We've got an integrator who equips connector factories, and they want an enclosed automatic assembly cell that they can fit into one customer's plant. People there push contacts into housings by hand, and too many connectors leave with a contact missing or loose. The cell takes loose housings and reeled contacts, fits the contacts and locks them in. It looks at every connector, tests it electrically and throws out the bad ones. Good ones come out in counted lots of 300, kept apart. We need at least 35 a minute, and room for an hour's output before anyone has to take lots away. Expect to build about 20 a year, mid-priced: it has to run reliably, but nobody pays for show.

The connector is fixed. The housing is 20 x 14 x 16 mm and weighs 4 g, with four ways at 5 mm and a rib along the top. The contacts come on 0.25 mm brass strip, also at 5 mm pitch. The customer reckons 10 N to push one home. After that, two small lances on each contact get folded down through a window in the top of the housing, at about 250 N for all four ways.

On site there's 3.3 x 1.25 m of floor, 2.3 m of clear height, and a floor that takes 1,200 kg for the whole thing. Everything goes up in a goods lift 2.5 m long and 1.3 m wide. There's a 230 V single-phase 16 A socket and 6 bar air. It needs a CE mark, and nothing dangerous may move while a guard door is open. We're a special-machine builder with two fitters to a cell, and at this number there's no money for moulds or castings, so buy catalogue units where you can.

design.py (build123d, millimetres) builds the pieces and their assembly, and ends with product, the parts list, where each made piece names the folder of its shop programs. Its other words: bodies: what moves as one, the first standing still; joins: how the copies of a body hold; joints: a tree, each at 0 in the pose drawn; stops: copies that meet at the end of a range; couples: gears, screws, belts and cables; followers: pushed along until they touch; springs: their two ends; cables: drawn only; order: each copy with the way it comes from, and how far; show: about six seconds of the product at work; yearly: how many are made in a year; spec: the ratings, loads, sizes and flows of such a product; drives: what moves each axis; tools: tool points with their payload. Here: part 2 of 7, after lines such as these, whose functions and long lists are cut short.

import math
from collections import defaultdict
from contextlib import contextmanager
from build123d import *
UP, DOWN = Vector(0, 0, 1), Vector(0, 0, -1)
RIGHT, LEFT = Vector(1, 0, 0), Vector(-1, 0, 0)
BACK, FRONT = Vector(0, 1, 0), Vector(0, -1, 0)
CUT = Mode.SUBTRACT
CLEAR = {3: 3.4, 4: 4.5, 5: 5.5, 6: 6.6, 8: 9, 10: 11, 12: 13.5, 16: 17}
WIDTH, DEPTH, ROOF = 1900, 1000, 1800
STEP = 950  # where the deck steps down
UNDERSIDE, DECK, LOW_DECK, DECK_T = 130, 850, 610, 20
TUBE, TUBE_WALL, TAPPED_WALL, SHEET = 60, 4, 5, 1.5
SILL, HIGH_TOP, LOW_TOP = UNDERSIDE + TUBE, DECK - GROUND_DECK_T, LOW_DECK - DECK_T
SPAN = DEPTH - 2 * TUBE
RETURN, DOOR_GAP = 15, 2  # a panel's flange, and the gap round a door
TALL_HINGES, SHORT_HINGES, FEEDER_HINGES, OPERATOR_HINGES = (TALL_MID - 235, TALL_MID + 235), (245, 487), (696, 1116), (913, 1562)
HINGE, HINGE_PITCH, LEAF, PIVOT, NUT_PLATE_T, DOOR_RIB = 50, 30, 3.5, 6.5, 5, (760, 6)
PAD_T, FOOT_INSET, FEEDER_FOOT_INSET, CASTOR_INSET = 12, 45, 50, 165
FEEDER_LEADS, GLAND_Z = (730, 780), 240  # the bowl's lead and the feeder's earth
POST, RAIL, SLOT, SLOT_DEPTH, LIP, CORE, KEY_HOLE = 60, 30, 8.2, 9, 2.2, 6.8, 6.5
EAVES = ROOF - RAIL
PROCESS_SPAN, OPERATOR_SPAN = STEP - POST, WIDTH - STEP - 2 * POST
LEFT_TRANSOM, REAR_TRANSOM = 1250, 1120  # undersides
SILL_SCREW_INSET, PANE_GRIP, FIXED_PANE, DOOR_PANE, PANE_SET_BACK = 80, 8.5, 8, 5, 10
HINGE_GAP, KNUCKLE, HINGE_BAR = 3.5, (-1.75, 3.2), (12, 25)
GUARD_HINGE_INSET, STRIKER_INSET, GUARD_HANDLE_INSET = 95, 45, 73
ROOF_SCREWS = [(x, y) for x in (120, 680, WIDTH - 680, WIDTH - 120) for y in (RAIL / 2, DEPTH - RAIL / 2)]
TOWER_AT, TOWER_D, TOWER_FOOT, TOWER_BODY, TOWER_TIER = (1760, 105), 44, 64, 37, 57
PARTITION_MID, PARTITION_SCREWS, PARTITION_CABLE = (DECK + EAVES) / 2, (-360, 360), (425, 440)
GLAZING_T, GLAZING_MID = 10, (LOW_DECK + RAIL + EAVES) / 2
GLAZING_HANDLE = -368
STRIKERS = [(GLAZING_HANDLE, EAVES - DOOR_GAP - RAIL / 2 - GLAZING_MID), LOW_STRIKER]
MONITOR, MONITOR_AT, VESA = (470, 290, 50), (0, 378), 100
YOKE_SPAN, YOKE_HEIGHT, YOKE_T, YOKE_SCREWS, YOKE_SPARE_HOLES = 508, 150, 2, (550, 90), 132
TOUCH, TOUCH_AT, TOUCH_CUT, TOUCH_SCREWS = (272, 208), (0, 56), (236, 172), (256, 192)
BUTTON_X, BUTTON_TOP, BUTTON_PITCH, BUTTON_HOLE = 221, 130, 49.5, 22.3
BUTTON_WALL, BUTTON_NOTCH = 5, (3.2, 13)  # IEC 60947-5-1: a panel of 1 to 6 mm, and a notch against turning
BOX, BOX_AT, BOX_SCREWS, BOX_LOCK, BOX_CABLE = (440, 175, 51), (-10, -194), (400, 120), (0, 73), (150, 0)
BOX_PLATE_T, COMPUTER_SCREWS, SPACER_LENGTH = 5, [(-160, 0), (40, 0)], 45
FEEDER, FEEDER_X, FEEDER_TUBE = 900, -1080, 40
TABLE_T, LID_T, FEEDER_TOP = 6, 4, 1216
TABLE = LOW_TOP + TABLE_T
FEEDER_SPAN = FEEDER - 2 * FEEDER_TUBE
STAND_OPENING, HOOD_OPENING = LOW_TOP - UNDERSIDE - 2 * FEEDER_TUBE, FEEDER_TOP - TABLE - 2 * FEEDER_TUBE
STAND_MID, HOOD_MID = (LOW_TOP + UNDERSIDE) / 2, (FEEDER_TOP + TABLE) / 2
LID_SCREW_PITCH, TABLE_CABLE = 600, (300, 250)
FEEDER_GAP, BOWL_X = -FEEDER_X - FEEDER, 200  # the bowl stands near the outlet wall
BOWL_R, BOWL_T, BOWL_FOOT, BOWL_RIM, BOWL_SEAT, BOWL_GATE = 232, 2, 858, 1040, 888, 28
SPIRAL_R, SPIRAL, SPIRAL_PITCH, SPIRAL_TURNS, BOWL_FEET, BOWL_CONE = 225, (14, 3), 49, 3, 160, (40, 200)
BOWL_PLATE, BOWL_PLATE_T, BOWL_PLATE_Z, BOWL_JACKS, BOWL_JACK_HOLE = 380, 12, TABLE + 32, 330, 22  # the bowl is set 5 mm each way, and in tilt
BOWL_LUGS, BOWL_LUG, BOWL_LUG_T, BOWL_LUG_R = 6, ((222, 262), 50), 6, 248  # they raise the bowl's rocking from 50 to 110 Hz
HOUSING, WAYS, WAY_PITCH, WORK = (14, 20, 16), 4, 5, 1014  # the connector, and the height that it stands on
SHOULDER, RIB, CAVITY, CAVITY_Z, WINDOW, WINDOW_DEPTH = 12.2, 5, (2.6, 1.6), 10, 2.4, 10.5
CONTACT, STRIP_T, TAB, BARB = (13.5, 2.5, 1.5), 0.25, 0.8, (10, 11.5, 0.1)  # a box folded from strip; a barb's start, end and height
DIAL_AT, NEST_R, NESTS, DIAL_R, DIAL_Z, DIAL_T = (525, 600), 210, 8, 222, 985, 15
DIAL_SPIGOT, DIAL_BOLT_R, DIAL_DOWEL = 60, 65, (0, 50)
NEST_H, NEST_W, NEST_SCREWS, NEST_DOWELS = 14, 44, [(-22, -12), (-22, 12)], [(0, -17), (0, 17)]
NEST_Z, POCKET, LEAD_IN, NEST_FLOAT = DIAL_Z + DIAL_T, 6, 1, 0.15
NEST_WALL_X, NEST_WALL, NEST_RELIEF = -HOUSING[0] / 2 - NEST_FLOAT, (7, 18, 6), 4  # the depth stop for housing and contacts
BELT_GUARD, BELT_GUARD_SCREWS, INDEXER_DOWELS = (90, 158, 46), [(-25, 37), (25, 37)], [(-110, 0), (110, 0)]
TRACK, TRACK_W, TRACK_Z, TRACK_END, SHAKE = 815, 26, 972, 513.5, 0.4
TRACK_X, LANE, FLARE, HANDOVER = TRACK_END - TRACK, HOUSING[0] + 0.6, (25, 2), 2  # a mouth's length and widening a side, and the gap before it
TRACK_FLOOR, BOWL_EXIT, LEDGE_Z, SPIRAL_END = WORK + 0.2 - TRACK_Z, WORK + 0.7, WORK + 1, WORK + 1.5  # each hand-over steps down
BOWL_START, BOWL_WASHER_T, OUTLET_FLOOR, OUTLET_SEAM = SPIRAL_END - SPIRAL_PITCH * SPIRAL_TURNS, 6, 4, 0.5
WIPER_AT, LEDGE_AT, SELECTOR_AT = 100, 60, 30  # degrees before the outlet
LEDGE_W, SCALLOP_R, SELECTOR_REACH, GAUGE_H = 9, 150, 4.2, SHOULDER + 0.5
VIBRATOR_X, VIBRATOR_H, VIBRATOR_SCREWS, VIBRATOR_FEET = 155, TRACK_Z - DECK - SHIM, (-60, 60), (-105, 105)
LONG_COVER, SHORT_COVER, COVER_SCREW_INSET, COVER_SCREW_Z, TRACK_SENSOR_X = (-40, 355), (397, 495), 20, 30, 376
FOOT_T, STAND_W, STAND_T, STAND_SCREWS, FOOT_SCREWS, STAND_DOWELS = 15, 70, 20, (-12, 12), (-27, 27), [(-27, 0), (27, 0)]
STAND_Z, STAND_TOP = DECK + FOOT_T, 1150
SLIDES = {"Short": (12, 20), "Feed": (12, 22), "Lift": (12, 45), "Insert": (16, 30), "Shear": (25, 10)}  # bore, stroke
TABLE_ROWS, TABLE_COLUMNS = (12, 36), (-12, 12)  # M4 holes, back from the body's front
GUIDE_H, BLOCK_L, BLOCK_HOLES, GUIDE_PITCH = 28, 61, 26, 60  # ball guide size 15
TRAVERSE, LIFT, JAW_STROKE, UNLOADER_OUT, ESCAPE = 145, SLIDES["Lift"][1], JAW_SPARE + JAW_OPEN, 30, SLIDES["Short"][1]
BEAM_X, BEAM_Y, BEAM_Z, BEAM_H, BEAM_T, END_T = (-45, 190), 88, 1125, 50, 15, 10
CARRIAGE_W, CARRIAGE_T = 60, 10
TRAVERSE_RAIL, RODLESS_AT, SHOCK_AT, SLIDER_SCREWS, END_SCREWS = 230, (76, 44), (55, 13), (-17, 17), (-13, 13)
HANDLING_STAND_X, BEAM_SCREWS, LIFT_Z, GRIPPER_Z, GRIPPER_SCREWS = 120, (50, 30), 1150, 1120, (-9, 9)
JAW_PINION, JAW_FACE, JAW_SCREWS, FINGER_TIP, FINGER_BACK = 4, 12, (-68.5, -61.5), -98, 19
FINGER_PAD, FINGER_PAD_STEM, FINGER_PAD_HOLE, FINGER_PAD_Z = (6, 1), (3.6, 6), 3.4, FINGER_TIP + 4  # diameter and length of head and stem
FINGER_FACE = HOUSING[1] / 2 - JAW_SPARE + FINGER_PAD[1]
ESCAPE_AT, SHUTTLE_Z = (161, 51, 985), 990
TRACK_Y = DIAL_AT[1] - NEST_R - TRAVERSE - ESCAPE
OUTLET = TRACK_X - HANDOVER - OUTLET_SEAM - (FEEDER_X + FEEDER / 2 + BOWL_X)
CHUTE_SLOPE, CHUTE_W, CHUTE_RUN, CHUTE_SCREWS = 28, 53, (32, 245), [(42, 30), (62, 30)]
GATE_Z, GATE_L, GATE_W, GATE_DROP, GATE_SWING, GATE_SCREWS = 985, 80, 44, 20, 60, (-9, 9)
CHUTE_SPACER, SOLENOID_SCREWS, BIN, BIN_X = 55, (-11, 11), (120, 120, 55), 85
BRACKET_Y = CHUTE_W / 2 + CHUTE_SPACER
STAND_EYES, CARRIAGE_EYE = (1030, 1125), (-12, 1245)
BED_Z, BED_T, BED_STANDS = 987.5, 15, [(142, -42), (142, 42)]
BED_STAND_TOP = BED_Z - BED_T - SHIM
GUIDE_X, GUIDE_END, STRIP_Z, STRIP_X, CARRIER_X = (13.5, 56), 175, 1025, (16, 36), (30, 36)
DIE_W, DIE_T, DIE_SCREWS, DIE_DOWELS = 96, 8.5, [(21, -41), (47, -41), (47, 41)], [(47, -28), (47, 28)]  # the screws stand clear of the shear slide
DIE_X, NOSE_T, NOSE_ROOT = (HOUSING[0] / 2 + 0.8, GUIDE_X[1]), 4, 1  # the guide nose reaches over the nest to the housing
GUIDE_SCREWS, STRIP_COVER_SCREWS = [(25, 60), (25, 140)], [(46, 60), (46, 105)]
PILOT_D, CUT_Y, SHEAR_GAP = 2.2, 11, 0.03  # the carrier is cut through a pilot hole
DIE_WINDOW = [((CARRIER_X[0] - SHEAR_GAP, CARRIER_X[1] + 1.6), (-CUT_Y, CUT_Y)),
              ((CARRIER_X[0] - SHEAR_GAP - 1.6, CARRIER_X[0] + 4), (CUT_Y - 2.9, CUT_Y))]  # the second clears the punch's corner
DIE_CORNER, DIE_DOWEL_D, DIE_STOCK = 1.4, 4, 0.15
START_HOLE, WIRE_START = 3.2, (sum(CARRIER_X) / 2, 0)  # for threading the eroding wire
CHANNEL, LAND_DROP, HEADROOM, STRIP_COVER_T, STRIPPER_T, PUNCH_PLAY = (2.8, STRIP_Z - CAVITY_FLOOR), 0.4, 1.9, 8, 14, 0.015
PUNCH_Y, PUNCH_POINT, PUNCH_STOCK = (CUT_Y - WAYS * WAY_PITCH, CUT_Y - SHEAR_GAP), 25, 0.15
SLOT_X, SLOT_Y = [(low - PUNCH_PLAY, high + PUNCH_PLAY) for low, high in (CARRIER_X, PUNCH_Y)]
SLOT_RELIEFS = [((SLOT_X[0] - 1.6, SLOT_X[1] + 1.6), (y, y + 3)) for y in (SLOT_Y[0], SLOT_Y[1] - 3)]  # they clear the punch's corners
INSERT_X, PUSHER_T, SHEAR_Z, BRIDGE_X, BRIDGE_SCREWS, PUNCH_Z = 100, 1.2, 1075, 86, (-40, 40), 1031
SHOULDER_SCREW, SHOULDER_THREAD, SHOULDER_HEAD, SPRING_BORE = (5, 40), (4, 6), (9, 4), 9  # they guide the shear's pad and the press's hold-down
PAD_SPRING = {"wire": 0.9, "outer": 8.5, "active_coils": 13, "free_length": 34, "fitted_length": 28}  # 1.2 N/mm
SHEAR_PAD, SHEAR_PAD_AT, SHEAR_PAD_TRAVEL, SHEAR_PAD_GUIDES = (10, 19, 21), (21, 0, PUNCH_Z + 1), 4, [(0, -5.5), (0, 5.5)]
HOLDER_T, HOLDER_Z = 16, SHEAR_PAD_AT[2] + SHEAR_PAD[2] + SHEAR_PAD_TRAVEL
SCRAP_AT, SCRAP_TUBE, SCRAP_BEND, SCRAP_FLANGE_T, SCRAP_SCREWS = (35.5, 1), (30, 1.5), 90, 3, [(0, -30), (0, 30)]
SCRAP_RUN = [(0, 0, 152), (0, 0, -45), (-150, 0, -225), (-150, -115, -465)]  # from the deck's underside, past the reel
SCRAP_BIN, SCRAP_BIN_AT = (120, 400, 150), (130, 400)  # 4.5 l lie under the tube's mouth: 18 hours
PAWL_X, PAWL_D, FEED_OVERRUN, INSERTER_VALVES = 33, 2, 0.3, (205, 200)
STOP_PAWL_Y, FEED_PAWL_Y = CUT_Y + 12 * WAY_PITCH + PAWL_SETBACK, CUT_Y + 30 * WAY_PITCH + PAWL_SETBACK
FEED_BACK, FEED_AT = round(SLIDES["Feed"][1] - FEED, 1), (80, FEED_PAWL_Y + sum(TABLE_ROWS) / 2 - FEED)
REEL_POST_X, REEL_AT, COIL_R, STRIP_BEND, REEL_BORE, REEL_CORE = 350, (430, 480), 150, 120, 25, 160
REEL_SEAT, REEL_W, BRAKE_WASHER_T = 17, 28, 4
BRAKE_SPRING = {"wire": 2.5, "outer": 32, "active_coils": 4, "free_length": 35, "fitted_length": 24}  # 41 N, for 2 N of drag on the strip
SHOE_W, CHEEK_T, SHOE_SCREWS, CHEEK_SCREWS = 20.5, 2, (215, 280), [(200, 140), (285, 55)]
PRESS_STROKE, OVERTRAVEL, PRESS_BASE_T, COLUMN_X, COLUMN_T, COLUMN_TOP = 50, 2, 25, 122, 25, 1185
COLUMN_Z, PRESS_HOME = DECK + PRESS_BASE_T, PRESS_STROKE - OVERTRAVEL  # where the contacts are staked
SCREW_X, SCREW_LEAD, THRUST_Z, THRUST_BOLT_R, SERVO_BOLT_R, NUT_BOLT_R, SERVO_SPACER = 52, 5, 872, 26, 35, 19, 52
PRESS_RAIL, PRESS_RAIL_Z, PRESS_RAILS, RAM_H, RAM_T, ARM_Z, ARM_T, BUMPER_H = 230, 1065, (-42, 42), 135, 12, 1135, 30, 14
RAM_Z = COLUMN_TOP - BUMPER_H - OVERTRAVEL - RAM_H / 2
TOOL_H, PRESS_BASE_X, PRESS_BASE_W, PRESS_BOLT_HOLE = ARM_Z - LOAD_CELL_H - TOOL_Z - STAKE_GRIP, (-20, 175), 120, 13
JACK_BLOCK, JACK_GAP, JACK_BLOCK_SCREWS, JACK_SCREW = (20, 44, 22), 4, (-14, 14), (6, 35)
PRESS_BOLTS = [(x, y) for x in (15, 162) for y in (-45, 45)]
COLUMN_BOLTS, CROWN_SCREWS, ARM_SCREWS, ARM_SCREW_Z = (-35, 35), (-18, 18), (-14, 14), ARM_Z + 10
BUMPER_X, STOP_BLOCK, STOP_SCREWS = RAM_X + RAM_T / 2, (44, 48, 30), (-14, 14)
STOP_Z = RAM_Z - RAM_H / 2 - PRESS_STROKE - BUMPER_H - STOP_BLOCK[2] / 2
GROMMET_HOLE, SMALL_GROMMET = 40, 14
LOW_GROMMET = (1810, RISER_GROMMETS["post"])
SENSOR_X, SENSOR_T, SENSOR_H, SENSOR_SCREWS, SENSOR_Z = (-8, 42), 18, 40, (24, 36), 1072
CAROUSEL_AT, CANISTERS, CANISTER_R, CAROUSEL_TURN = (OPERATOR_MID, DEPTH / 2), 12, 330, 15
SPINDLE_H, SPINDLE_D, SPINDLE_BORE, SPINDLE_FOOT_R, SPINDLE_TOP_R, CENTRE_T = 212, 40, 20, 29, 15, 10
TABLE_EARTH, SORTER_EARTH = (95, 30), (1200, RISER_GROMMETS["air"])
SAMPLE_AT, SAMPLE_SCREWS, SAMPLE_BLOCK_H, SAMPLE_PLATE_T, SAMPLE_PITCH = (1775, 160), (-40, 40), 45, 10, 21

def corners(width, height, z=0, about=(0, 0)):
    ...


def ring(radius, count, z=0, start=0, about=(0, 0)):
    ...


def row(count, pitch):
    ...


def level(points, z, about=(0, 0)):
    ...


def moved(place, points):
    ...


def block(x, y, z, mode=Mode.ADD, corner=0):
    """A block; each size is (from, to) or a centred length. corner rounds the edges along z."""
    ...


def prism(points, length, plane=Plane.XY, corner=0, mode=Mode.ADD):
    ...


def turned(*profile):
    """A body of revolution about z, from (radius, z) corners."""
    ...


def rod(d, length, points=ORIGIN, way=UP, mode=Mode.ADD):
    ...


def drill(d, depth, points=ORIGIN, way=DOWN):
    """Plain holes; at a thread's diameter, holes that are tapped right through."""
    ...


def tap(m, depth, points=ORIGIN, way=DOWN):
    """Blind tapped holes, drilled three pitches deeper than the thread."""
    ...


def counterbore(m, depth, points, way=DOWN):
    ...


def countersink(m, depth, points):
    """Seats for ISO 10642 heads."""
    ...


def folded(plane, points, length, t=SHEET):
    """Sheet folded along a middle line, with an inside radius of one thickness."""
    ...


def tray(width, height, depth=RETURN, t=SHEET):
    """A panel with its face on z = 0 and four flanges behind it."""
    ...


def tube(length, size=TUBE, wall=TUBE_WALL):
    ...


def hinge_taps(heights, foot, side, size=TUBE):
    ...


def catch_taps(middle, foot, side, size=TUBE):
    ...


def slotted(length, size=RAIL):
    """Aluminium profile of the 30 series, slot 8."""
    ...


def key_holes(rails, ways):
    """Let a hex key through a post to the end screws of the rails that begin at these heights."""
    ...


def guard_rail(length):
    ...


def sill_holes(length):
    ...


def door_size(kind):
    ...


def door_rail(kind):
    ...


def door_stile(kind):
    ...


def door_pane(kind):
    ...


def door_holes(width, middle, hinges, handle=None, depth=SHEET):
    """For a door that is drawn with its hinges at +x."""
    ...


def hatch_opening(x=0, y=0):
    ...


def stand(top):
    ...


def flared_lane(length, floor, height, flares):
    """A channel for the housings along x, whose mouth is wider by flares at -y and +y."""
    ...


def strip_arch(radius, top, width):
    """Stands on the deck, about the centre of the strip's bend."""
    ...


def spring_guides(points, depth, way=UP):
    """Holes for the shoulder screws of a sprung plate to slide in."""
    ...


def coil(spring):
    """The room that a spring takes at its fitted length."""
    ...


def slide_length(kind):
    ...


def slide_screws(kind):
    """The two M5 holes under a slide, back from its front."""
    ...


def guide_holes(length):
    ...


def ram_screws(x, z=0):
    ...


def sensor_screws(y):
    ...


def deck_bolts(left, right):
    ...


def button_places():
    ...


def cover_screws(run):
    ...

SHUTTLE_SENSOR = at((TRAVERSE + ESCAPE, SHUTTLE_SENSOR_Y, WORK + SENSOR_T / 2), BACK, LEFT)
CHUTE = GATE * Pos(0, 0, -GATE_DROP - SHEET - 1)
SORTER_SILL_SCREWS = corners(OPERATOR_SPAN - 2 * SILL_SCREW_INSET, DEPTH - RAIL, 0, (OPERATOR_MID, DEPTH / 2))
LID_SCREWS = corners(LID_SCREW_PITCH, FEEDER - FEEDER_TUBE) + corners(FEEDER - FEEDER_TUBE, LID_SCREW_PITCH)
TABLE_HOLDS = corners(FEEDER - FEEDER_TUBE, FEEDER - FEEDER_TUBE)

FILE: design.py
def make_sorter_deck():
    with BuildPart() as part:
        block((0, WIDTH - STEP), (0, DEPTH), (-DECK_T, 0), corner=2)
        shift = (-STEP, 0)
        drill(CLEAR[10], DECK_T, level(deck_bolts(STEP, WIDTH), 0, shift))
        drill(5, DECK_T, level(SORTER_SILL_SCREWS + level([(x, 0) for x in SAMPLE_SCREWS], 0, SAMPLE_AT), 0, shift))
        drill(CLEAR[6], DECK_T, level(ring(SPINDLE_FOOT_R, 4, about=CAROUSEL_AT), 0, shift))
        drill(SPINDLE_BORE + 2, DECK_T, level([CAROUSEL_AT], 0, shift))
        drill(GROMMET_HOLE, DECK_T, level([LOW_GROMMET], 0, shift))
        tap(4, 10, level([SORTER_EARTH], -DECK_T, shift), UP)
    return part.part


# ---------------------------------------------------------------- Guard: slotted aluminium and polycarbonate

def make_left_post():
    with BuildPart() as part:
        slotted(ROOF - DECK, POST)
        key_holes((DECK, REAR_TRANSOM, LEFT_TRANSOM, EAVES), (RIGHT, BACK))
    return part.part


def make_middle_post():
    with BuildPart() as part:
        slotted(EAVES - LOW_DECK, POST)
        key_holes((LOW_DECK, DECK, REAR_TRANSOM), (RIGHT,))
        drill(8, 22, [(RAIL / 2, -RAIL / 2, EAVES - LOW_DECK)])
    return part.part


def make_right_post():
    with BuildPart() as part:
        slotted(ROOF - LOW_DECK, POST)
        key_holes((LOW_DECK, EAVES), (RIGHT, BACK))
    return part.part


def make_top_rail():
    with BuildPart() as part:
        guard_rail(WIDTH - 2 * POST)
        drill(KEY_HOLE, RAIL, [(0, RAIL / 2, STEP - POST / 2 + z) for z in row(2, RAIL)], FRONT)
        drill(KEY_HOLE, RAIL, [(RAIL / 2, 0, STEP - POST + RAIL / 2)], LEFT)
    return part.part


def make_roof_rail():
    with BuildPart() as part:
        guard_rail(DEPTH - 2 * RAIL)
    return part.part


def make_side_rail():
    with BuildPart() as part:
        guard_rail(SPAN)
    return part.part


def make_rear_rail():
    with BuildPart() as part:
        guard_rail(PROCESS_SPAN)
    return part.part


def make_front_sill():
    with BuildPart() as part:
        guard_rail(PROCESS_SPAN)
        sill_holes(PROCESS_SPAN)
    return part.part


def make_sorter_sill():
    with BuildPart() as part:
        guard_rail(OPERATOR_SPAN)
        sill_holes(OPERATOR_SPAN)
    return part.part


def make_process_door_rail():
    with BuildPart() as part:
        door_rail("Front")
    return part.part


def make_side_door_rail():
    with BuildPart() as part:
        door_rail("Left")
    return part.part


def make_sorter_door_rail():
    with BuildPart() as part:
        door_rail("Sorter")
    return part.part


def make_front_stile():
    with BuildPart() as part:
        door_stile("Front")
    return part.part


def make_rear_stile():
    with BuildPart() as part:
        door_stile("Rear")
    return part.part


def make_left_stile():
    with BuildPart() as part:
        door_stile("Left")
    return part.part


def make_long_stile():
    with BuildPart() as part:
        door_stile("Right")
    return part.part


def make_front_pane():
    with BuildPart() as part:
        door_pane("Front")
    return part.part


def make_rear_pane():
    with BuildPart() as part:
        door_pane("Rear")
    return part.part


def make_left_pane():
    with BuildPart() as part:
        door_pane("Left")
    return part.part


def make_right_pane():
    with BuildPart() as part:
        door_pane("Right")
    return part.part


def make_sorter_pane():
    with BuildPart() as part:
        door_pane("Sorter")
    return part.part


def make_hinge_bar():
    """Stands behind the left doors' seam, for the front one's hinges."""
    with BuildPart() as part:
        height = door_size("Left")[1]
        block(*HINGE_BAR, height + 2 * (DOOR_GAP + RAIL) - 4)
        drill(CLEAR[5], HINGE_BAR[1], [(0, -HINGE_BAR[1] / 2, z) for z in row(2, height + 2 * DOOR_GAP + RAIL)], BACK)
        drill(5, HINGE_BAR[0], [(HINGE_BAR[0] / 2, (RAIL - HINGE_BAR[1]) / 2, z + s) for z in row(2, height - 2 * GUARD_HINGE_INSET) for s in row(2, HINGE_PITCH)], LEFT)
    return part.part


def make_track_pane():
    with BuildPart() as part:
        block(SPAN + 2 * PANE_GRIP, (0, LEFT_TRANSOM - DECK - RAIL + SLOT_DEPTH + PANE_GRIP), FIXED_PANE, corner=16)
        block((DEPTH / 2 - TRACK_Y - 25, DEPTH / 2 - TRACK_Y + 25), (90, 172), FIXED_PANE, CUT, 8)
    return part.part


def make_rear_infill():
    with BuildPart() as part:
        block(PROCESS_SPAN + 2 * PANE_GRIP, (0, REAR_TRANSOM - DECK - RAIL + SLOT_DEPTH + PANE_GRIP), FIXED_PANE, corner=16)
    return part.part


def make_roof():
    with BuildPart() as part:
        block((0, WIDTH), (0, DEPTH), (-SHEET, 0), corner=2)
        drill(CLEAR[5], SHEET, level(ROOF_SCREWS, 0))
        drill(BUTTON_HOLE, SHEET, level([TOWER_AT], 0))
    return part.part


def make_partition():
    """Between the bays, with windows for the unloader's end and the chute."""
    with BuildPart() as part:
        tray(SPAN, EAVES - DECK - 2, RAIL - 2)
        drill(CLEAR[5], SPAN, [(SPAN / 2, y, -RAIL / 2) for y in PARTITION_SCREWS], LEFT)
        drill(SMALL_GROMMET, SHEET, [(side * PARTITION_CABLE[0], PARTITION_CABLE[1], 0) for side in (-1, 1)])
        block((-230, -80), (1095 - PARTITION_MID, 1245 - PARTITION_MID), (-SHEET, 0), CUT, 3)
        block((-200, -50), (916 - PARTITION_MID, 1000 - PARTITION_MID), (-SHEET, 0), CUT, 3)
    return part.part


def make_operator_door():
    with BuildPart() as part:
        block(OPERATOR_SPAN - 2 * DOOR_GAP, EAVES - LOW_DECK - RAIL - 2 * DOOR_GAP, (-GLAZING_T, 0), corner=4)
        door_holes(OPERATOR_SPAN, GLAZING_MID, OPERATOR_HINGES, GLAZING_HANDLE, GLAZING_T)
        drill(CLEAR[5], GLAZING_T, corners(*YOKE_SCREWS, 0, MONITOR_AT) + corners(*BOX_SCREWS, 0, BOX_AT))
        drill(CLEAR[4], GLAZING_T, corners(*TOUCH_SCREWS, 0, TOUCH_AT) + level(STRIKERS, 0))
        drill(BUTTON_HOLE, GLAZING_T, button_places() + level([BOX_CABLE], 0, BOX_AT))
        block((BUTTON_X - 20, BUTTON_X + 20), (button_places()[-1][1] - 25, BUTTON_TOP + 25), (-GLAZING_T, -BUTTON_WALL), CUT, 6)
        for x, y, _ in button_places():
            block((x - BUTTON_NOTCH[0] / 2, x + BUTTON_NOTCH[0] / 2), (y, y + BUTTON_NOTCH[1]), (-GLAZING_T, 0), CUT, 1.3)
        block(TOUCH_CUT[0], (TOUCH_AT[1] - TOUCH_CUT[1] / 2, TOUCH_AT[1] + TOUCH_CUT[1] / 2), (-GLAZING_T, 0), CUT, 4)
    return part.part


def make_monitor_yoke():
    with BuildPart() as part:
        half, face, back = YOKE_SPAN / 2, -YOKE_T / 2, -MONITOR[2] - 1 - YOKE_T / 2
        tip = YOKE_SCREWS[0] / 2 + 12
        folded(Plane.XZ, [(-tip, face), (-half, face), (-half, back), (half, back), (half, face), (tip, face)], YOKE_HEIGHT, YOKE_T)
        drill(CLEAR[5], YOKE_T, corners(*YOKE_SCREWS))
        drill(CLEAR[4], YOKE_T, corners(YOKE_SCREWS[0], YOKE_SPARE_HOLES))
        drill(CLEAR[4], 2 * MONITOR[2], corners(VESA, VESA))  # VESA 100
    return part.part


def make_box_plate():
    with BuildPart() as part:
        block(BOX[0] - 4, BOX[1] - 4, (0, BOX_PLATE_T), corner=3)
        drill(5, BOX_PLATE_T, corners(*BOX_SCREWS) + level([BOX_LOCK], 0), UP)
        drill(4, BOX_PLATE_T, level(COMPUTER_SCREWS, 0), UP)
        drill(BUTTON_HOLE + 4, BOX_PLATE_T, level([BOX_CABLE], 0), UP)
    return part.part


def make_box_cover():
    with BuildPart() as part:
        tray(*BOX)
        drill(CLEAR[5], SHEET, level([BOX_LOCK], 0))
        with Locations(*[(x, 0, -BOX[2] / 2) for x in row(24, 16)]):
            Box(6, BOX[1], 24, mode=CUT)  # vents above and below the computer
    return part.part


# ---------------------------------------------------------------- Feeder cabinet, bowl and track

def make_stand_leg():
    with BuildPart() as part:
        tube(LOW_TOP - UNDERSIDE, FEEDER_TUBE)
    return part.part


def make_hood_post():
    with BuildPart() as part:
        tube(FEEDER_TOP - TABLE, FEEDER_TUBE)
    return part.part


def make_hood_hinge_post():
    with BuildPart() as part:
        tube(FEEDER_TOP - TABLE, FEEDER_TUBE, wall=TAPPED_WALL)
        hinge_taps(FEEDER_HINGES, TABLE, 1, FEEDER_TUBE)
    return part.part


def make_hood_catch_post():
    with BuildPart() as part:
        tube(FEEDER_TOP - TABLE, FEEDER_TUBE, wall=TAPPED_WALL)
        catch_taps(HOOD_MID, TABLE, -1, FEEDER_TUBE)
    return part.part


def make_feeder_tube():
    with BuildPart() as part:
        tube(FEEDER_SPAN, FEEDER_TUBE)
    return part.part


def make_lid_tube():
    with BuildPart() as part:
        tube(FEEDER_SPAN, FEEDER_TUBE)
        drill(4, TUBE_WALL, [(0, FEEDER_TUBE / 2, FEEDER_SPAN / 2 + z) for z in row(2, LID_SCREW_PITCH)], FRONT)
    return part.part


def make_feeder_pad():
    with BuildPart() as part:
        block((0, 210), 2 * FEEDER_FOOT_INSET, (-PAD_T, 0), corner=4)
        drill(12, PAD_T, [(FEEDER_FOOT_INSET, 0, 0)])
        drill(12, PAD_T, [(CASTOR_INSET, 0, 0)])
    return part.part


def make_stand_panel():
    with BuildPart() as part:
        tray(FEEDER_SPAN, STAND_OPENING)
    return part.part


def make_hatch_panel():
    with BuildPart() as part:
        tray(FEEDER_SPAN, STAND_OPENING)
        hatch_opening()
    return part.part


def make_cable_panel():
    with BuildPart() as part:
        tray(FEEDER_SPAN, STAND_OPENING)
        drill(BUTTON_HOLE, SHEET, [(y - FEEDER / 2, GLAND_Z - STAND_MID, 0) for y in FEEDER_LEADS])
    return part.part


def make_hood_panel():
    with BuildPart() as part:
        tray(FEEDER_SPAN, HOOD_OPENING)
    return part.part


def make_outlet_panel():
    with BuildPart() as part:
        tray(FEEDER_SPAN, HOOD_OPENING)
        block((-SPIRAL_R - 25, -SPIRAL_R + 25), (TRACK_Z - HOOD_MID - 10, TRACK_Z - HOOD_MID + 70), (-SHEET, 0), CUT, 5)
    return part.part


def make_feeder_door():
    """It has no handle: a push frees its latch."""
    with BuildPart() as part:
        tray(FEEDER_SPAN - 2 * DOOR_GAP, HOOD_OPENING - 2 * DOOR_GAP)
        door_holes(FEEDER_SPAN, HOOD_MID, FEEDER_HINGES)
    return part.part


def make_feeder_table():
    with BuildPart() as part:
        block(FEEDER, FEEDER, (-TABLE_T, 0), corner=4)
        drill(CLEAR[12], TABLE_T, corners(BOWL_JACKS, BOWL_JACKS, 0, (BOWL_X, 0)))
        drill(GROMMET_HOLE, TABLE_T, level([TABLE_CABLE], 0))
        drill(CLEAR[6], TABLE_T, TABLE_HOLDS)  # they hold it while its edges are broken, and end up inside the posts
    return part.part


def make_feeder_lid():
    with BuildPart() as part:
        block(FEEDER, FEEDER, (-LID_T, 0), corner=4)
        countersink(4, LID_T, LID_SCREWS)
    return part.part


def make_bowl_plate():
    """Carries the bowl's drive between the nuts of four studs; they set the outlet's step and gap once the cabinets are docked."""
    with BuildPart() as part:
        block(BOWL_PLATE, BOWL_PLATE, (0, BOWL_PLATE_T), corner=15)
        drill(BOWL_JACK_HOLE, BOWL_PLATE_T, corners(BOWL_JACKS, BOWL_JACKS), UP)
        drill(CLEAR[10], BOWL_PLATE_T, ring(BOWL_FEET, 3), UP)
    return part.part


def make_bowl_lug():
    with BuildPart() as part:
        block(*BOWL_LUG, (-BOWL_LUG_T, 0), corner=5)
        drill(CLEAR[8], BOWL_LUG_T, [(BOWL_LUG_R, 0, 0)])
    return part.part


def make_bowl_floor():
    """A shallow cone, drawn as it lies on the mandrel."""
    with BuildPart() as part:
        (flat, edge), rise = BOWL_CONE, BOWL_SEAT - BOWL_START
        turned((CLEAR[16] / 2, 0), (flat, 0), (edge, rise), (edge + 0.25, rise - BOWL_T), (flat + 0.1, -BOWL_T), (CLEAR[16] / 2, -BOWL_T))
    return part.part


def make_bowl_ring():
    """The level rim of the floor; the spiral rises flush out of its notch."""
    with BuildPart() as part:
        rod(2 * BOWL_R, SPIRAL[1], way=DOWN)
        prism([(0, -0.3), (2 * BOWL_R, -0.3), ring(2 * BOWL_R, 1, start=360 * SPIRAL[1] / SPIRAL_PITCH + 1)[0][:2]], -SPIRAL[1], mode=CUT)
        rod(2 * SPIRAL_R - SPIRAL[0] - 0.6, SPIRAL[1], way=DOWN)
        drill(2 * BOWL_CONE[1] - 20, SPIRAL[1])
    return part.part


def make_bowl_washer():
    with BuildPart() as part:
        rod(2 * BOWL_CONE[0], BOWL_WASHER_T)
        drill(CLEAR[16], BOWL_WASHER_T, way=UP)
    return part.part


def make_bowl_wiper():
    """Sweeps off housings that stand on end or lie on others; its round edge is welded to the wall."""
    with BuildPart() as part:
        rod(2 * BOWL_R, SPIRAL[1])
        prism([(BOWL_R + 1, 0), (BOWL_R + 1, 62), (BOWL_R - 35, 62)], SPIRAL[1], mode=Mode.INTERSECT)
    return part.part

def make_bowl_selector():
    """A cam on the wall, over the ledge's scallop. An upright housing's shoulder passes under it and its rib beside it.
    Any other is pushed in until its centre of gravity lies 1 mm or more past the ledge, and falls back."""
    with BuildPart() as part:
        rod(2 * BOWL_R, BOWL_T)
        block((BOWL_R - SELECTOR_REACH, BOWL_R + 1), 76, (0, BOWL_T), Mode.INTERSECT)
    return part.part


def make_bowl_ledge():
    """The level run from the spiral's end to the outlet, which is at +x. At its scallop an upright housing's centre stays 2 mm inside the edge."""
    with BuildPart() as part:
        rod(2 * BOWL_R, SPIRAL[1], way=DOWN)
        prism([(0, 0), ring(2 * BOWL_R, 1, start=0.1 - LEDGE_AT)[0][:2], (2 * BOWL_R, 0)], -SPIRAL[1], mode=Mode.INTERSECT)
        drill(2 * (BOWL_R - SPIRAL[0]), SPIRAL[1])
        drill(2 * SCALLOP_R, SPIRAL[1], ring(BOWL_R - LEDGE_W - SCALLOP_R, 1, start=-SELECTOR_AT))
    return part.part


def make_bowl_wall():
    """Rolled and seam welded; the outlet leaves through the gate in its rim."""
    with BuildPart() as part:
        rod(2 * (BOWL_R + BOWL_T), BOWL_RIM - BOWL_FOOT)
        drill(2 * BOWL_R, BOWL_RIM - BOWL_FOOT, way=UP)
        prism([(0, 0), (2 * BOWL_R, 0), ring(2 * BOWL_R, 1, start=BOWL_GATE)[0][:2]], 50, Plane.XY.offset(BOWL_EXIT - OUTLET_FLOOR - BOWL_FOOT), mode=CUT)
    return part.part


def make_bowl_spiral():
    with BuildPart() as part:
        with BuildLine():
            Helix(SPIRAL_PITCH, SPIRAL_PITCH * SPIRAL_TURNS, SPIRAL_R)
        with BuildSketch(Plane.XZ):
            with Locations((SPIRAL_R, 0)):
                Rectangle(*SPIRAL)
        sweep(is_frenet=True)
    return part.part


def make_bowl_outlet():
    """Milled, for square corners, and short: its tip swings 0.2 mm sideways."""
    with BuildPart() as part:
        block((0, OUTLET), (-LANE / 2 - 3, LANE / 2 + 5), (-OUTLET_FLOOR, 6))
        flared_lane(OUTLET, 0, 6, (0.5, 3))
    return part.part


def make_track():
    with BuildPart() as part:
        floor = TRACK_FLOOR
        block((0, TRACK), TRACK_W, (0, floor + 4))
        flared_lane(TRACK, floor, 4, (FLARE[1], FLARE[1]))
        counterbore(6, floor, [(VIBRATOR_X + x - TRACK_X, 0, floor) for x in VIBRATOR_SCREWS])
        tap(4, 10, [(x - TRACK_X, -TRACK_W / 2, COVER_SCREW_Z) for run in (LONG_COVER, SHORT_COVER) for x in cover_screws(run)], BACK)
        tap(4, 10, [(TRACK_SENSOR_X + x - TRACK_X, TRACK_W / 2, COVER_SCREW_Z) for x in row(2, 12)], FRONT)
    return part.part


def make_track_cover(run=LONG_COVER):
    """Lies over the housings' shoulder, so that only upright ones pass."""
    with BuildPart() as part:
        side, top = -(TRACK_W + SHEET) / 2, TRACK_FLOOR + GAUGE_H + SHEET / 2
        folded(Plane.YZ.offset((run[1] - run[0]) / 2), [(side, 0), (side, top), (-RIB / 2 - 1, top)], run[1] - run[0])
        drill(CLEAR[4], TRACK_W, [(x - run[0], 0, COVER_SCREW_Z) for x in cover_screws(run)], FRONT)
    return part.part


def make_end_cover():
    return make_track_cover(SHORT_COVER)


# ---------------------------------------------------------------- Dial

def make_dial():
    """From precision-ground tooling plate. Its bore and all its dowel holes are finished in one set-up."""
    with BuildPart() as part:
        rod(2 * DIAL_R, DIAL_T)
        drill(DIAL_SPIGOT, DIAL_T, way=UP)
        drill(CLEAR[8], DIAL_T, ring(DIAL_BOLT_R, 6), UP)
        drill(8, DIAL_T, level([DIAL_DOWEL], 0), UP)  # reamed
        nests = [Rot(0, 0, 360 * k / NESTS) * Pos(NEST_R, 0) for k in range(NESTS)]
        drill(5, DIAL_T, [p for nest in nests for p in moved(nest, NEST_SCREWS)], UP)
        drill(4, DIAL_T, [p for nest in nests for p in moved(nest, NEST_DOWELS)], UP)  # reamed
    return part.part


def make_belt_guard():
    """Covers the motor's pulley, and hangs by its tab under z = 0."""
    with BuildPart() as part:
        (width, height, depth), back = BELT_GUARD, 23
        side, low = (width - SHEET) / 2, SHEET / 2 - height
        folded(Plane.YZ, [(back + 24, -SHEET / 2), (back, -SHEET / 2), (back, low), (back - depth, low)], width - 4 * SHEET)
        folded(Plane.XY.offset(-height / 2), [(-side, back - depth), (-side, back), (side, back), (side, back - depth)], height - 4 * SHEET)
        drill(CLEAR[5], SHEET, level(BELT_GUARD_SCREWS, 0))
    return part.part


def nest_rims(nest):
    """The edges that a housing passes on its way in: the pocket's rim, and the back wall's top."""
    top, side = NEST_H + POCKET, HOUSING[1] / 2 + 1
    rim = nest.edges().filter_by_position(Axis.Z, top - 0.1, top + 0.1).filter_by_position(Axis.X, 0, 1 - NEST_WALL_X).filter_by_position(Axis.Y, -side, side)
    return [*rim, nest.edges().group_by(Axis.Z)[-1].sort_by(Axis.X)[-1]]


def make_nest(lead_in=LEAD_IN):
    """A dowel on one side of the pocket and a diamond pin on the other. The back wall takes the inserter's push, and stops the contacts' noses flush with the housing."""
    with BuildPart() as part:
        top, (wall_t, wall_w, wall_h) = NEST_H + POCKET, NEST_WALL
        block((-35, 12), NEST_W, (0, top), corner=4)
        block((NEST_WALL_X - wall_t, NEST_WALL_X), wall_w, (top, top + wall_h))
        block(HOUSING[0] + 2 * NEST_FLOAT, HOUSING[1] + 2 * NEST_FLOAT, (NEST_H, top), CUT, 2)
        block((NEST_WALL_X, NEST_WALL_X + NEST_RELIEF), NEST_W, (NEST_H, top), CUT)
        if lead_in:
            chamfer(nest_rims(part), lead_in)
        counterbore(5, top, level(NEST_SCREWS, top))
        drill(4, top, level(NEST_DOWELS, top))  # reamed
    return part.part


# ---------------------------------------------------------------- Loader, unloader and escapement

def make_station_foot():
    with BuildPart() as part:
        block(STAND_W, 80, (0, FOOT_T), corner=5)
        counterbore(8, FOOT_T, [(x, 0, 0) for x in STAND_SCREWS], UP)
        drill(CLEAR[8], FOOT_T, [(0, y, 0) for y in FOOT_SCREWS], UP)
        drill(6, FOOT_T, level(STAND_DOWELS, 0), UP)  # reamed
    return part.part


def make_handling_stand():
    with BuildPart() as part:
        stand(STAND_TOP)
        drill(CLEAR[6], STAND_T, [(x, STAND_T / 2, BEAM_Z - STAND_Z + z) for x, z, _ in corners(*BEAM_SCREWS)], FRONT)
        drill(CLEAR[5], STAND_T, [(ESCAPE_AT[0] - x - HANDLING_STAND_X, STAND_T / 2, ESCAPE_AT[2] - STAND_Z) for x in slide_screws("Short")], FRONT)
        tap(4, 10, [(0, STAND_T / 2, z - STAND_Z) for z in STAND_EYES], FRONT)
    return part.part


def make_traverse_beam():
    with BuildPart() as part:
        block(BEAM_X, (0, BEAM_T), BEAM_H)
        drill(4, BEAM_T, [(TRAVERSE / 2 + x, 0, 0) for x in guide_holes(TRAVERSE_RAIL)], BACK)
        drill(6, BEAM_T, [(HANDLING_STAND_X + x, 0, z) for x, z, _ in corners(*BEAM_SCREWS)], BACK)
        for x, way in zip(BEAM_X, (RIGHT, LEFT)):
            tap(5, 12, [(x, BEAM_T / 2, z) for z in END_SCREWS], way)
    return part.part


def make_beam_end():
    with BuildPart() as part:
        prism([(44, -BEAM_H / 2), (BEAM_Y + BEAM_T, -BEAM_H / 2), (BEAM_Y + BEAM_T, 60), (44, 60)], END_T, Plane.YZ, 3)
        drill(CLEAR[5], END_T, [(0, BEAM_Y + BEAM_T / 2, z) for z in END_SCREWS], RIGHT)
        drill(10.2, END_T, [(0, *RODLESS_AT)], RIGHT)
        drill(10, END_T, [(0, *SHOCK_AT)], RIGHT)  # M10 x 1
    return part.part


def make_carriage():
    with BuildPart() as part:
        half, top = CARRIAGE_W / 2, LIFT_Z + slide_length("Lift") - BEAM_Z
        side = [(half, -21), (half, 62), (20, 72), (20, top)]
        prism(side + [(-x, z) for x, z in side[::-1]], CARRIAGE_T, Plane.XZ.offset(-CARRIAGE_T), 6)
        counterbore(4, CARRIAGE_T, [(x, 0, z) for x, z, _ in corners(BLOCK_HOLES, BLOCK_HOLES)] + [(x, 0, RODLESS_AT[1]) for x in SLIDER_SCREWS], BACK)
        drill(CLEAR[5], CARRIAGE_T, [(0, 0, LIFT_Z + z - BEAM_Z) for z in slide_screws("Lift")], BACK)
        drill(4, CARRIAGE_T, [(CARRIAGE_EYE[0], 0, CARRIAGE_EYE[1] - BEAM_Z)], BACK)
    return part.part


def make_gripper_mount():
    with BuildPart() as part:
        block(36, (-15, 20), (0, 30))
        counterbore(4, 30, [(0, y, 30) for y in GRIPPER_SCREWS])
        counterbore(4, 35, [(x, -15, LIFT_Z - LIFT + TABLE_ROWS[1] - GRIPPER_Z) for x in TABLE_COLUMNS], BACK)
    return part.part


def make_finger():
    """Drawn under the gripper's top face, with the jaw fully shut."""
    with BuildPart() as part:
        grip = FINGER_FACE
        prism([(grip + 0.5, FINGER_TIP), (FINGER_BACK, FINGER_TIP), (FINGER_BACK, -57.5), (JAW_FACE, -57.5), (JAW_FACE, -73), (grip, -81), (grip, FINGER_TIP + 1)], 14, Plane.YZ.offset(-7))
        fillet(part.edges().filter_by(Axis.X).filter_by_position(Axis.Z, -74, -72), 6)
        drill(CLEAR[3], FINGER_BACK - JAW_FACE, [(0, JAW_FACE, z) for z in JAW_SCREWS], BACK)
        drill(FINGER_PAD_HOLE, FINGER_BACK - grip, [(0, grip, FINGER_PAD_Z)], BACK)
    return part.part


def make_shuttle():
    """Takes one housing off the track's end; its flank holds back the rest."""
    with BuildPart() as part:
        floor, flank = WORK - SHUTTLE_Z, -HOUSING[1] / 2 - 0.5
        block(66, (flank, 21), (0, floor + POCKET))
        block(HOUSING[0] + 0.3, (-20, HOUSING[1] / 2), (floor, floor + POCKET), CUT, 2)
        mouth = [(LANE / 2 + 0.7, flank), (HOUSING[0] / 2, flank + 5)]
        prism(mouth + [(-x, y) for x, y in mouth[::-1]], POCKET, Plane.XY.offset(floor), mode=CUT)
        counterbore(4, 32, [(ESCAPE_AT[0] - TRAVERSE - x, flank, ESCAPE_AT[2] + TABLE_COLUMNS[1] - SHUTTLE_Z) for x in TABLE_ROWS], BACK)
    return part.part


def make_escapement_spacer():
    with BuildPart() as part:
        length = BEAM_Y + BEAM_T - ESCAPE_AT[1]
        block((-76, -14), (0, length), (-18, WORK - ESCAPE_AT[2]))
        tap(4, 14, moved(Pos(*ESCAPE_AT).inverse() * SHUTTLE_SENSOR, sensor_screws(-SENSOR_T / 2)))
        drill(CLEAR[5], length, [(-x, 0, 0) for x in slide_screws("Short")], BACK)
    return part.part


def make_chute_bracket():
    """Carries the gate's solenoid, and on two spacers the chute."""
    with BuildPart() as part:
        back = BEAM_Y + BEAM_T
        block((86, 212), (BRACKET_Y, back), (-31, 19))
        tap(5, 12, [(ESCAPE_AT[0] - x, back, ESCAPE_AT[2] - GATE_Z) for x in slide_screws("Short")], FRONT)
        tap(5, 12, moved(Pos(0, 0, -GATE_Z) * CHUTE, [(x, BRACKET_Y, z) for x, z in CHUTE_SCREWS]), BACK)
        counterbore(4, back - BRACKET_Y, [(TRAVERSE, back, z) for z in SOLENOID_SCREWS], FRONT)
    return part.part


def make_reject_gate():
    """A see-saw under the unloader: it slopes to the chute, and tips back to the bin for a reject."""
    with BuildPart() as part:
        half, floor = (GATE_W - SHEET) / 2, -GATE_DROP - SHEET / 2
        folded(Plane.YZ, [(-half, -6), (-half, floor), (half, floor), (half, 10)], GATE_L)
        drill(CLEAR[4], GATE_W, [(x, 0, 0) for x in GATE_SCREWS], BACK)
    return part.part


def make_reject_bin():
    with BuildPart() as part:
        tray(*BIN)
    return part.part


def make_chute():
    with BuildPart() as part:
        half = (CHUTE_W - SHEET) / 2
        folded(Plane.YZ.offset(sum(CHUTE_RUN) / 2), [(-half, 22), (-half, -SHEET / 2), (half, -SHEET / 2), (half, 42)], CHUTE_RUN[1] - CHUTE_RUN[0])
        drill(CLEAR[5], CHUTE_W, [(x, 0, z) for x, z in CHUTE_SCREWS], BACK)
    return part.part


# ---------------------------------------------------------------- Inserter: feeds the strip, shears four contacts off their carrier and pushes them in

def make_bed_stand():
    with BuildPart() as part:
        stand(BED_STAND_TOP)
        tap(8, 18, [(x, 0, BED_STAND_TOP - STAND_Z) for x in STAND_SCREWS])
        drill(6, 12, level(STAND_DOWELS[1:], BED_STAND_TOP - STAND_Z))  # reamed
    return part.part


def make_inserter_bed():
    """From precision-ground tooling plate. Shims set the nose's height to a housing, and it swings about one dowel to set it sideways."""
    with BuildPart() as part:
        prism([(GUIDE_X[0], -55), (195, -55), (195, 55), (105, 55), (105, GUIDE_END), (GUIDE_X[0], GUIDE_END)], BED_T, Plane.XY.offset(-BED_T), 8)
        drill(CLEAR[8], BED_T, [(x + s, y, 0) for x, y in BED_STANDS for s in STAND_SCREWS])
        drill(CLEAR[8], BED_T, [(BRIDGE_X + STAND_T / 2, y, 0) for y in BRIDGE_SCREWS])
        drill(CLEAR[6], BED_T, level(GUIDE_SCREWS, 0))
        drill(CLEAR[5], BED_T, [(INSERT_X + x, 0, 0) for x in slide_screws("Insert")] + [(FEED_AT[0], FEED_AT[1] - y, 0) for y in slide_screws("Feed")])
        drill(SCRAP_TUBE[0] + 2, BED_T, level([SCRAP_AT], 0))
        drill(6, BED_T, level(BED_STANDS[:1], 0, STAND_DOWELS[1]))  # reamed
        drill(DIE_DOWEL_D, BED_T, level(DIE_DOWELS, 0))  # reamed
    return part.part


def make_strip_guide():
    """Its groove lets the pawls dip through the carrier."""
    with BuildPart() as part:
        floor = STRIP_Z - BED_Z
        block(GUIDE_X, (-DIE_W / 2, GUIDE_END), (0, floor - DIE_T))
        block(GUIDE_X, (DIE_W / 2 + 0.5, GUIDE_END), (0, floor + HEADROOM))
        block((STRIP_X[0] - 0.15, STRIP_X[1] + 0.15), (0, GUIDE_END), (floor, floor + HEADROOM), CUT)
        block((PAWL_X - 1.8, PAWL_X + 1.8), (0, GUIDE_END), (floor - 1.2, floor), CUT)
        drill(25, floor, level([SCRAP_AT], 0), UP)
        tap(5, 14, level(DIE_SCREWS, floor - DIE_T))
        drill(DIE_DOWEL_D, floor, level(DIE_DOWELS, 0), UP)  # reamed
        tap(4, 10, level(STRIP_COVER_SCREWS, floor + HEADROOM))
        tap(6, 12, level(GUIDE_SCREWS, 0), UP)
    return part.part


def make_shear_die(root=NOSE_ROOT, grind=0):
    """Two edges of the window cut; the lands between the channels lie low, so that the contacts feed over them.
    After hardening its dowel holes are jig-ground and its window is wire-eroded from them; grind is the stock that is still in them."""
    with BuildPart() as part:
        block(DIE_X, DIE_W, (-DIE_T, 0))
        block((0, GUIDE_X[0]), DIE_W, (-DIE_T, -NOSE_T), CUT)
        if root:
            fillet(part.edges().filter_by(Axis.Y).group_by(Axis.Z)[1].sort_by(Axis.X)[-1], root)
        for y in row(WAYS, WAY_PITCH):  # the carrier parts first, at 290 N; the tabs a channel's depth later, at 240 N
            block(DIE_X, (y - CHANNEL[0] / 2, y + CHANNEL[0] / 2), (-CHANNEL[1], 0), CUT)
        block(DIE_X, (-CUT_Y - 1, CUT_Y - 1), (-LAND_DROP, 0), CUT)
        drill(CLEAR[5], DIE_T, level(DIE_SCREWS, 0))
        drill(DIE_DOWEL_D - 2 * grind, DIE_T, level(DIE_DOWELS, 0))
        if grind:
            drill(START_HOLE, DIE_T, level([WIRE_START], 0))
        else:
            for x, y in DIE_WINDOW:
                block(x, y, (-DIE_T, 0), CUT, DIE_CORNER)
    return part.part


def make_stripper(eroded=True):
    """The punch's guide plate, dowelled to the die. Before and behind the strip it roofs the channels, for the contacts and the pusher.
    Slot and dowel holes are wire-eroded in one holding."""
    with BuildPart() as part:
        block(DIE_X, DIE_W, (0, STRIPPER_T))
        block((STRIP_X[0] - 0.25, STRIP_X[1] + 0.25), (-CUT_Y - 2, DIE_W), (0, HEADROOM), CUT, 2)
        block((STRIP_X[0] - 0.5, STRIP_X[0] + SHEAR_PAD[0] + 0.5), SHEAR_PAD[1] + 1, (0, STRIPPER_T), CUT, 2)
        drill(CLEAR[5], STRIPPER_T, level(DIE_SCREWS, 0), UP)
        if eroded:
            block(SLOT_X, SLOT_Y, (0, STRIPPER_T), CUT)
            for x, y in SLOT_RELIEFS:
                block(x, y, (0, STRIPPER_T), CUT, DIE_CORNER)
            drill(DIE_DOWEL_D, STRIPPER_T, level(DIE_DOWELS, 0), UP)
        else:
            drill(START_HOLE, STRIPPER_T, level([WIRE_START, *DIE_DOWELS], 0), UP)
    return part.part


def make_shear_pad():
    """Meets the contacts before the punch meets the carrier, lays them in their channels, and holds them there with 20 N while their tabs are cut."""
    with BuildPart() as part:
        block(*SHEAR_PAD[:2], (0, SHEAR_PAD[2]), corner=2)
        tap(SHOULDER_THREAD[0], 8, level(SHEAR_PAD_GUIDES, SHEAR_PAD[2]))
    return part.part


def make_pad_holder():
    with BuildPart() as part:
        back, height = CARRIER_X[0] - SHEAR_PAD_AT[0], SHOULDER_SCREW[1] - SHEAR_PAD_TRAVEL
        block((back - HOLDER_T, back), 36, (0, height))
        spring_guides(level(SHEAR_PAD_GUIDES, 0), height)
        drill(SPRING_BORE, PAD_SPRING["fitted_length"] - SHEAR_PAD_TRAVEL, level(SHEAR_PAD_GUIDES, 0), UP)
        drill(CLEAR[4], HOLDER_T, [(back, y, SHEAR_Z + TABLE_ROWS[0] - HOLDER_Z) for y in TABLE_COLUMNS], LEFT)
    return part.part


def make_pad_spring():
    with BuildPart() as part:
        coil(PAD_SPRING)
    return part.part


def make_shear_punch(grind=0):
    """Its point is ground on its end and all four sides; grind is the stock that is still on them."""
    with BuildPart() as part:
        neck = SHEAR_Z - PUNCH_Z
        side = lambda half: [(half + PUNCH_STOCK, -grind), (half + PUNCH_STOCK, neck - 6), (18, neck + 3), (18, neck + 45)]
        prism(side(PUNCH_Y[1]) + [(-y, z) for y, z in side(-PUNCH_Y[0])[::-1]], 10, Plane.YZ)
        fillet(part.edges().filter_by(Axis.X).filter_by_position(Axis.Z, 1, neck + 4), 6)
        block((CARRIER_X[1] - CARRIER_X[0] + grind, 10), 40, (-1, PUNCH_POINT), CUT)
        if not grind:
            for y in ((-20, PUNCH_Y[0]), (PUNCH_Y[1], 20)):
                block((0, 10), y, (0, PUNCH_POINT), CUT)
        drill(CLEAR[4], 10, [(0, y, neck + z) for y in TABLE_COLUMNS for z in TABLE_ROWS], RIGHT)
    return part.part


def make_shear_bridge():
    with BuildPart() as part:
        height = STAND_TOP - BED_Z
        prism([(-50, 0), (-30, 0), (-30, 52), (30, 52), (30, 0), (50, 0), (50, 70), (35, height), (-35, height), (-50, 70)], STAND_T, Plane.YZ)
        fillet(part.edges().filter_by(Axis.X).filter_by_position(Axis.Z, 1, height), 6)
        tap(8, 17, [(STAND_T / 2, y, 0) for y in BRIDGE_SCREWS], UP)
        drill(CLEAR[5], STAND_T, [(0, 0, SHEAR_Z - BED_Z + z) for z in slide_screws("Shear")], RIGHT)
    return part.part


def make_pusher():
    """A comb whose four fingers run in the die's channels. Its stroke ends with the contacts' noses on the nest's back wall."""
    with BuildPart() as part:
        tip, gap = NEST_WALL_X + CONTACT[0] + SLIDES["Insert"][1] - INSERT_X, (WAY_PITCH - CONTACT[1]) / 2
        block((-10, 44), 36, (0, PUSHER_T), corner=3)
        block((tip, 0), (WAYS - 1) * WAY_PITCH + CONTACT[1], (0, PUSHER_T))
        for y in row(WAYS - 1, WAY_PITCH):
            block((tip - 2, -11), (y - gap, y + gap), (0, PUSHER_T), CUT, 1)
        drill(CLEAR[4], PUSHER_T, [(x, y, 0) for x in TABLE_ROWS for y in TABLE_COLUMNS], UP)
    return part.part


def make_strip_cover():
    """Reaches to the feed pawl's arm, so that the pushed strip can't buckle."""
    with BuildPart() as part:
        block(GUIDE_X, (DIE_W / 2 + 2, FEED_PAWL_Y - WAYS * WAY_PITCH - 21), (0, STRIP_COVER_T), corner=3)
        drill(CLEAR[4], STRIP_COVER_T, level(STRIP_COVER_SCREWS, 0), UP)
        drill(6, STRIP_COVER_T, [(PAWL_X, STOP_PAWL_Y, 0)], UP)
    return part.part


def make_pawl_arm():
    with BuildPart() as part:
        block((PAWL_X - FEED_AT[0] - 8, 20), 36, (10, 17))
        block(40, 36, (0, 17))
        drill(CLEAR[4], 17, [(x, y, 17) for x in TABLE_COLUMNS for y in row(2, TABLE_ROWS[1] - TABLE_ROWS[0])])
        drill(6, 8, [(PAWL_X - FEED_AT[0], 0, 17)])
    return part.part


def make_scrap_tube():
    """Takes the carrier's slugs from under the die, through the deck and into the reel's bay; it nowhere falls at less than 50 degrees."""
    with BuildPart() as part:
        d, wall_t = SCRAP_TUBE
        with BuildLine():
            FilletPolyline(*SCRAP_RUN, radius=SCRAP_BEND)
        with BuildSketch(Plane.XY.offset(SCRAP_RUN[0][2])):
            Circle(d / 2)
            Circle(d / 2 - wall_t, mode=CUT)
        sweep()
    return part.part


def make_scrap_flange():
    with BuildPart() as part:
        block(44, 76, (-SCRAP_FLANGE_T, 0), corner=8)
        drill(SCRAP_TUBE[0] + 0.1, SCRAP_FLANGE_T)
        drill(CLEAR[5], SCRAP_FLANGE_T, level(SCRAP_SCREWS, 0))
    return part.part


def make_scrap_bin():
    """An open shelf bin, with a lip to pull it by."""
    with BuildPart() as part:
        width, length, height = SCRAP_BIN
        block(width, length, (0, height), corner=8)
        block(width - 30, (-length / 2 - 18, 0), (height - 25, height))
        block(width - 36, (-length / 2 - 15, -length / 2), (0, height - 3), CUT)
        block(width - 4, length - 4, (2, height), CUT, 6)
    return part.part


def make_strip_shoe():
    """Carries the strip over its bend, from the deck's slot to the guide."""
    with BuildPart() as part:
        strip_arch(STRIP_BEND - 0.2, STRIP_Z - DECK - 0.2, SHOE_W)
        tap(6, 14, [(0, y, 0) for y in SHOE_SCREWS], UP)
        drill(4, SHOE_W, [(-SHOE_W / 2, y, z) for y, z in CHEEK_SCREWS], RIGHT)
    return part.part


def make_shoe_cheek():
    with BuildPart() as part:
        strip_arch(STRIP_BEND + 6, STRIP_Z - DECK + HEADROOM, CHEEK_T)
        drill(CLEAR[4], CHEEK_T, [(-CHEEK_T / 2, y, z) for y, z in CHEEK_SCREWS], RIGHT)
    return part.part


def make_reel_spindle():
    with BuildPart() as part:
        seat, tip = REEL_BORE / 2, 90
        turned((0, 0), (19.5, 0), (20, 0.5), (20, REEL_SEAT - 0.5), (19.5, REEL_SEAT), (seat, REEL_SEAT), (seat, tip - 1), (seat - 1, tip), (0, tip))
        tap(10, 22, way=UP)
    return part.part


def make_brake_spring():
    """Presses the reel against the spindle's shoulder, so that it can't overrun."""
    with BuildPart() as part:
        coil(BRAKE_SPRING)
    return part.part


# ---------------------------------------------------------------- Press: a C-frame with the servo under the deck

def make_press_base():
    """Its bolt holes give 1.5 mm each way, to centre the punches in a housing's windows."""
    with BuildPart() as part:
        block(PRESS_BASE_X, PRESS_BASE_W, (0, PRESS_BASE_T), corner=6)
        drill(PRESS_BOLT_HOLE, PRESS_BASE_T, level(PRESS_BOLTS, 0), UP)
        counterbore(10, PRESS_BASE_T, [(COLUMN_X + COLUMN_T / 2, y, 0) for y in COLUMN_BOLTS], UP)
        drill(12, PRESS_BASE_T, way=UP)
        drill(25, PRESS_BASE_T, [(SCREW_X, 0, 0)], UP)
        drill(34, THRUST_Z - DECK - 3, [(SCREW_X, 0, 0)], UP)  # for a socket on the bearing nut
        drill(38, COLUMN_Z - THRUST_Z, [(SCREW_X, 0, PRESS_BASE_T)])
        drill(5, PRESS_BASE_T, ring(THRUST_BOLT_R, 4, about=(SCREW_X, 0)) + ring(SERVO_BOLT_R, 4, 0, 45, (SCREW_X, 0)), UP)
    return part.part


def make_jack_block():
    """Its screw sets the press on the deck and, once locked, finds that place again."""
    with BuildPart() as part:
        length, width, height = JACK_BLOCK
        block(length, width, (0, height), corner=3)
        drill(CLEAR[5], height, [(0, y, 0) for y in JACK_BLOCK_SCREWS], UP)
        drill(JACK_SCREW[0], length, [(-length / 2, 0, PRESS_BASE_T / 2)], RIGHT)
    return part.part


def make_press_column():
    with BuildPart() as part:
        block((0, COLUMN_T), 110, (0, COLUMN_TOP - COLUMN_Z))
        tap(10, 24, [(COLUMN_T / 2, y, 0) for y in COLUMN_BOLTS], UP)
        tap(8, 18, [(COLUMN_T / 2, y, COLUMN_TOP - COLUMN_Z) for y in CROWN_SCREWS])
        tap(4, 12, [(0, y, PRESS_RAIL_Z + z - COLUMN_Z) for y in PRESS_RAILS for z in guide_holes(PRESS_RAIL)], RIGHT)
        drill(8, COLUMN_T, [(0, y, STOP_Z - COLUMN_Z) for y in STOP_SCREWS], RIGHT)
    return part.part


def make_press_crown():
    with BuildPart() as part:
        block((-22, COLUMN_X + COLUMN_T - SCREW_X), 60, (0, 15), corner=6)
        drill(25.99, 12, [(0, 0, 15)])  # bearing 6000, M7
        drill(22, 15, way=UP)
        drill(6, 15, [(BUMPER_X - SCREW_X, 0, 0)], UP)
        counterbore(8, 15, [(COLUMN_X + COLUMN_T / 2 - SCREW_X, y, 15) for y in CROWN_SCREWS])
    return part.part


def make_stop_block():
    """Holds the lower bumper in line with the ram plate."""
    with BuildPart() as part:
        reach, width, height = STOP_BLOCK
        block((-reach, 0), width, height)
        counterbore(8, reach, [(-reach, y, 0) for y in STOP_SCREWS], RIGHT)
        tap(6, 10, [(BUMPER_X - COLUMN_X, 0, height / 2)])
    return part.part


def make_ram_plate():
    with BuildPart() as part:
        block((0, RAM_T), 124, RAM_H)
        counterbore(4, RAM_T, ram_screws(0), RIGHT)
        drill(CLEAR[8], RAM_T, [(0, y, ARM_SCREW_Z - RAM_Z) for y in ARM_SCREWS], RIGHT)
    return part.part
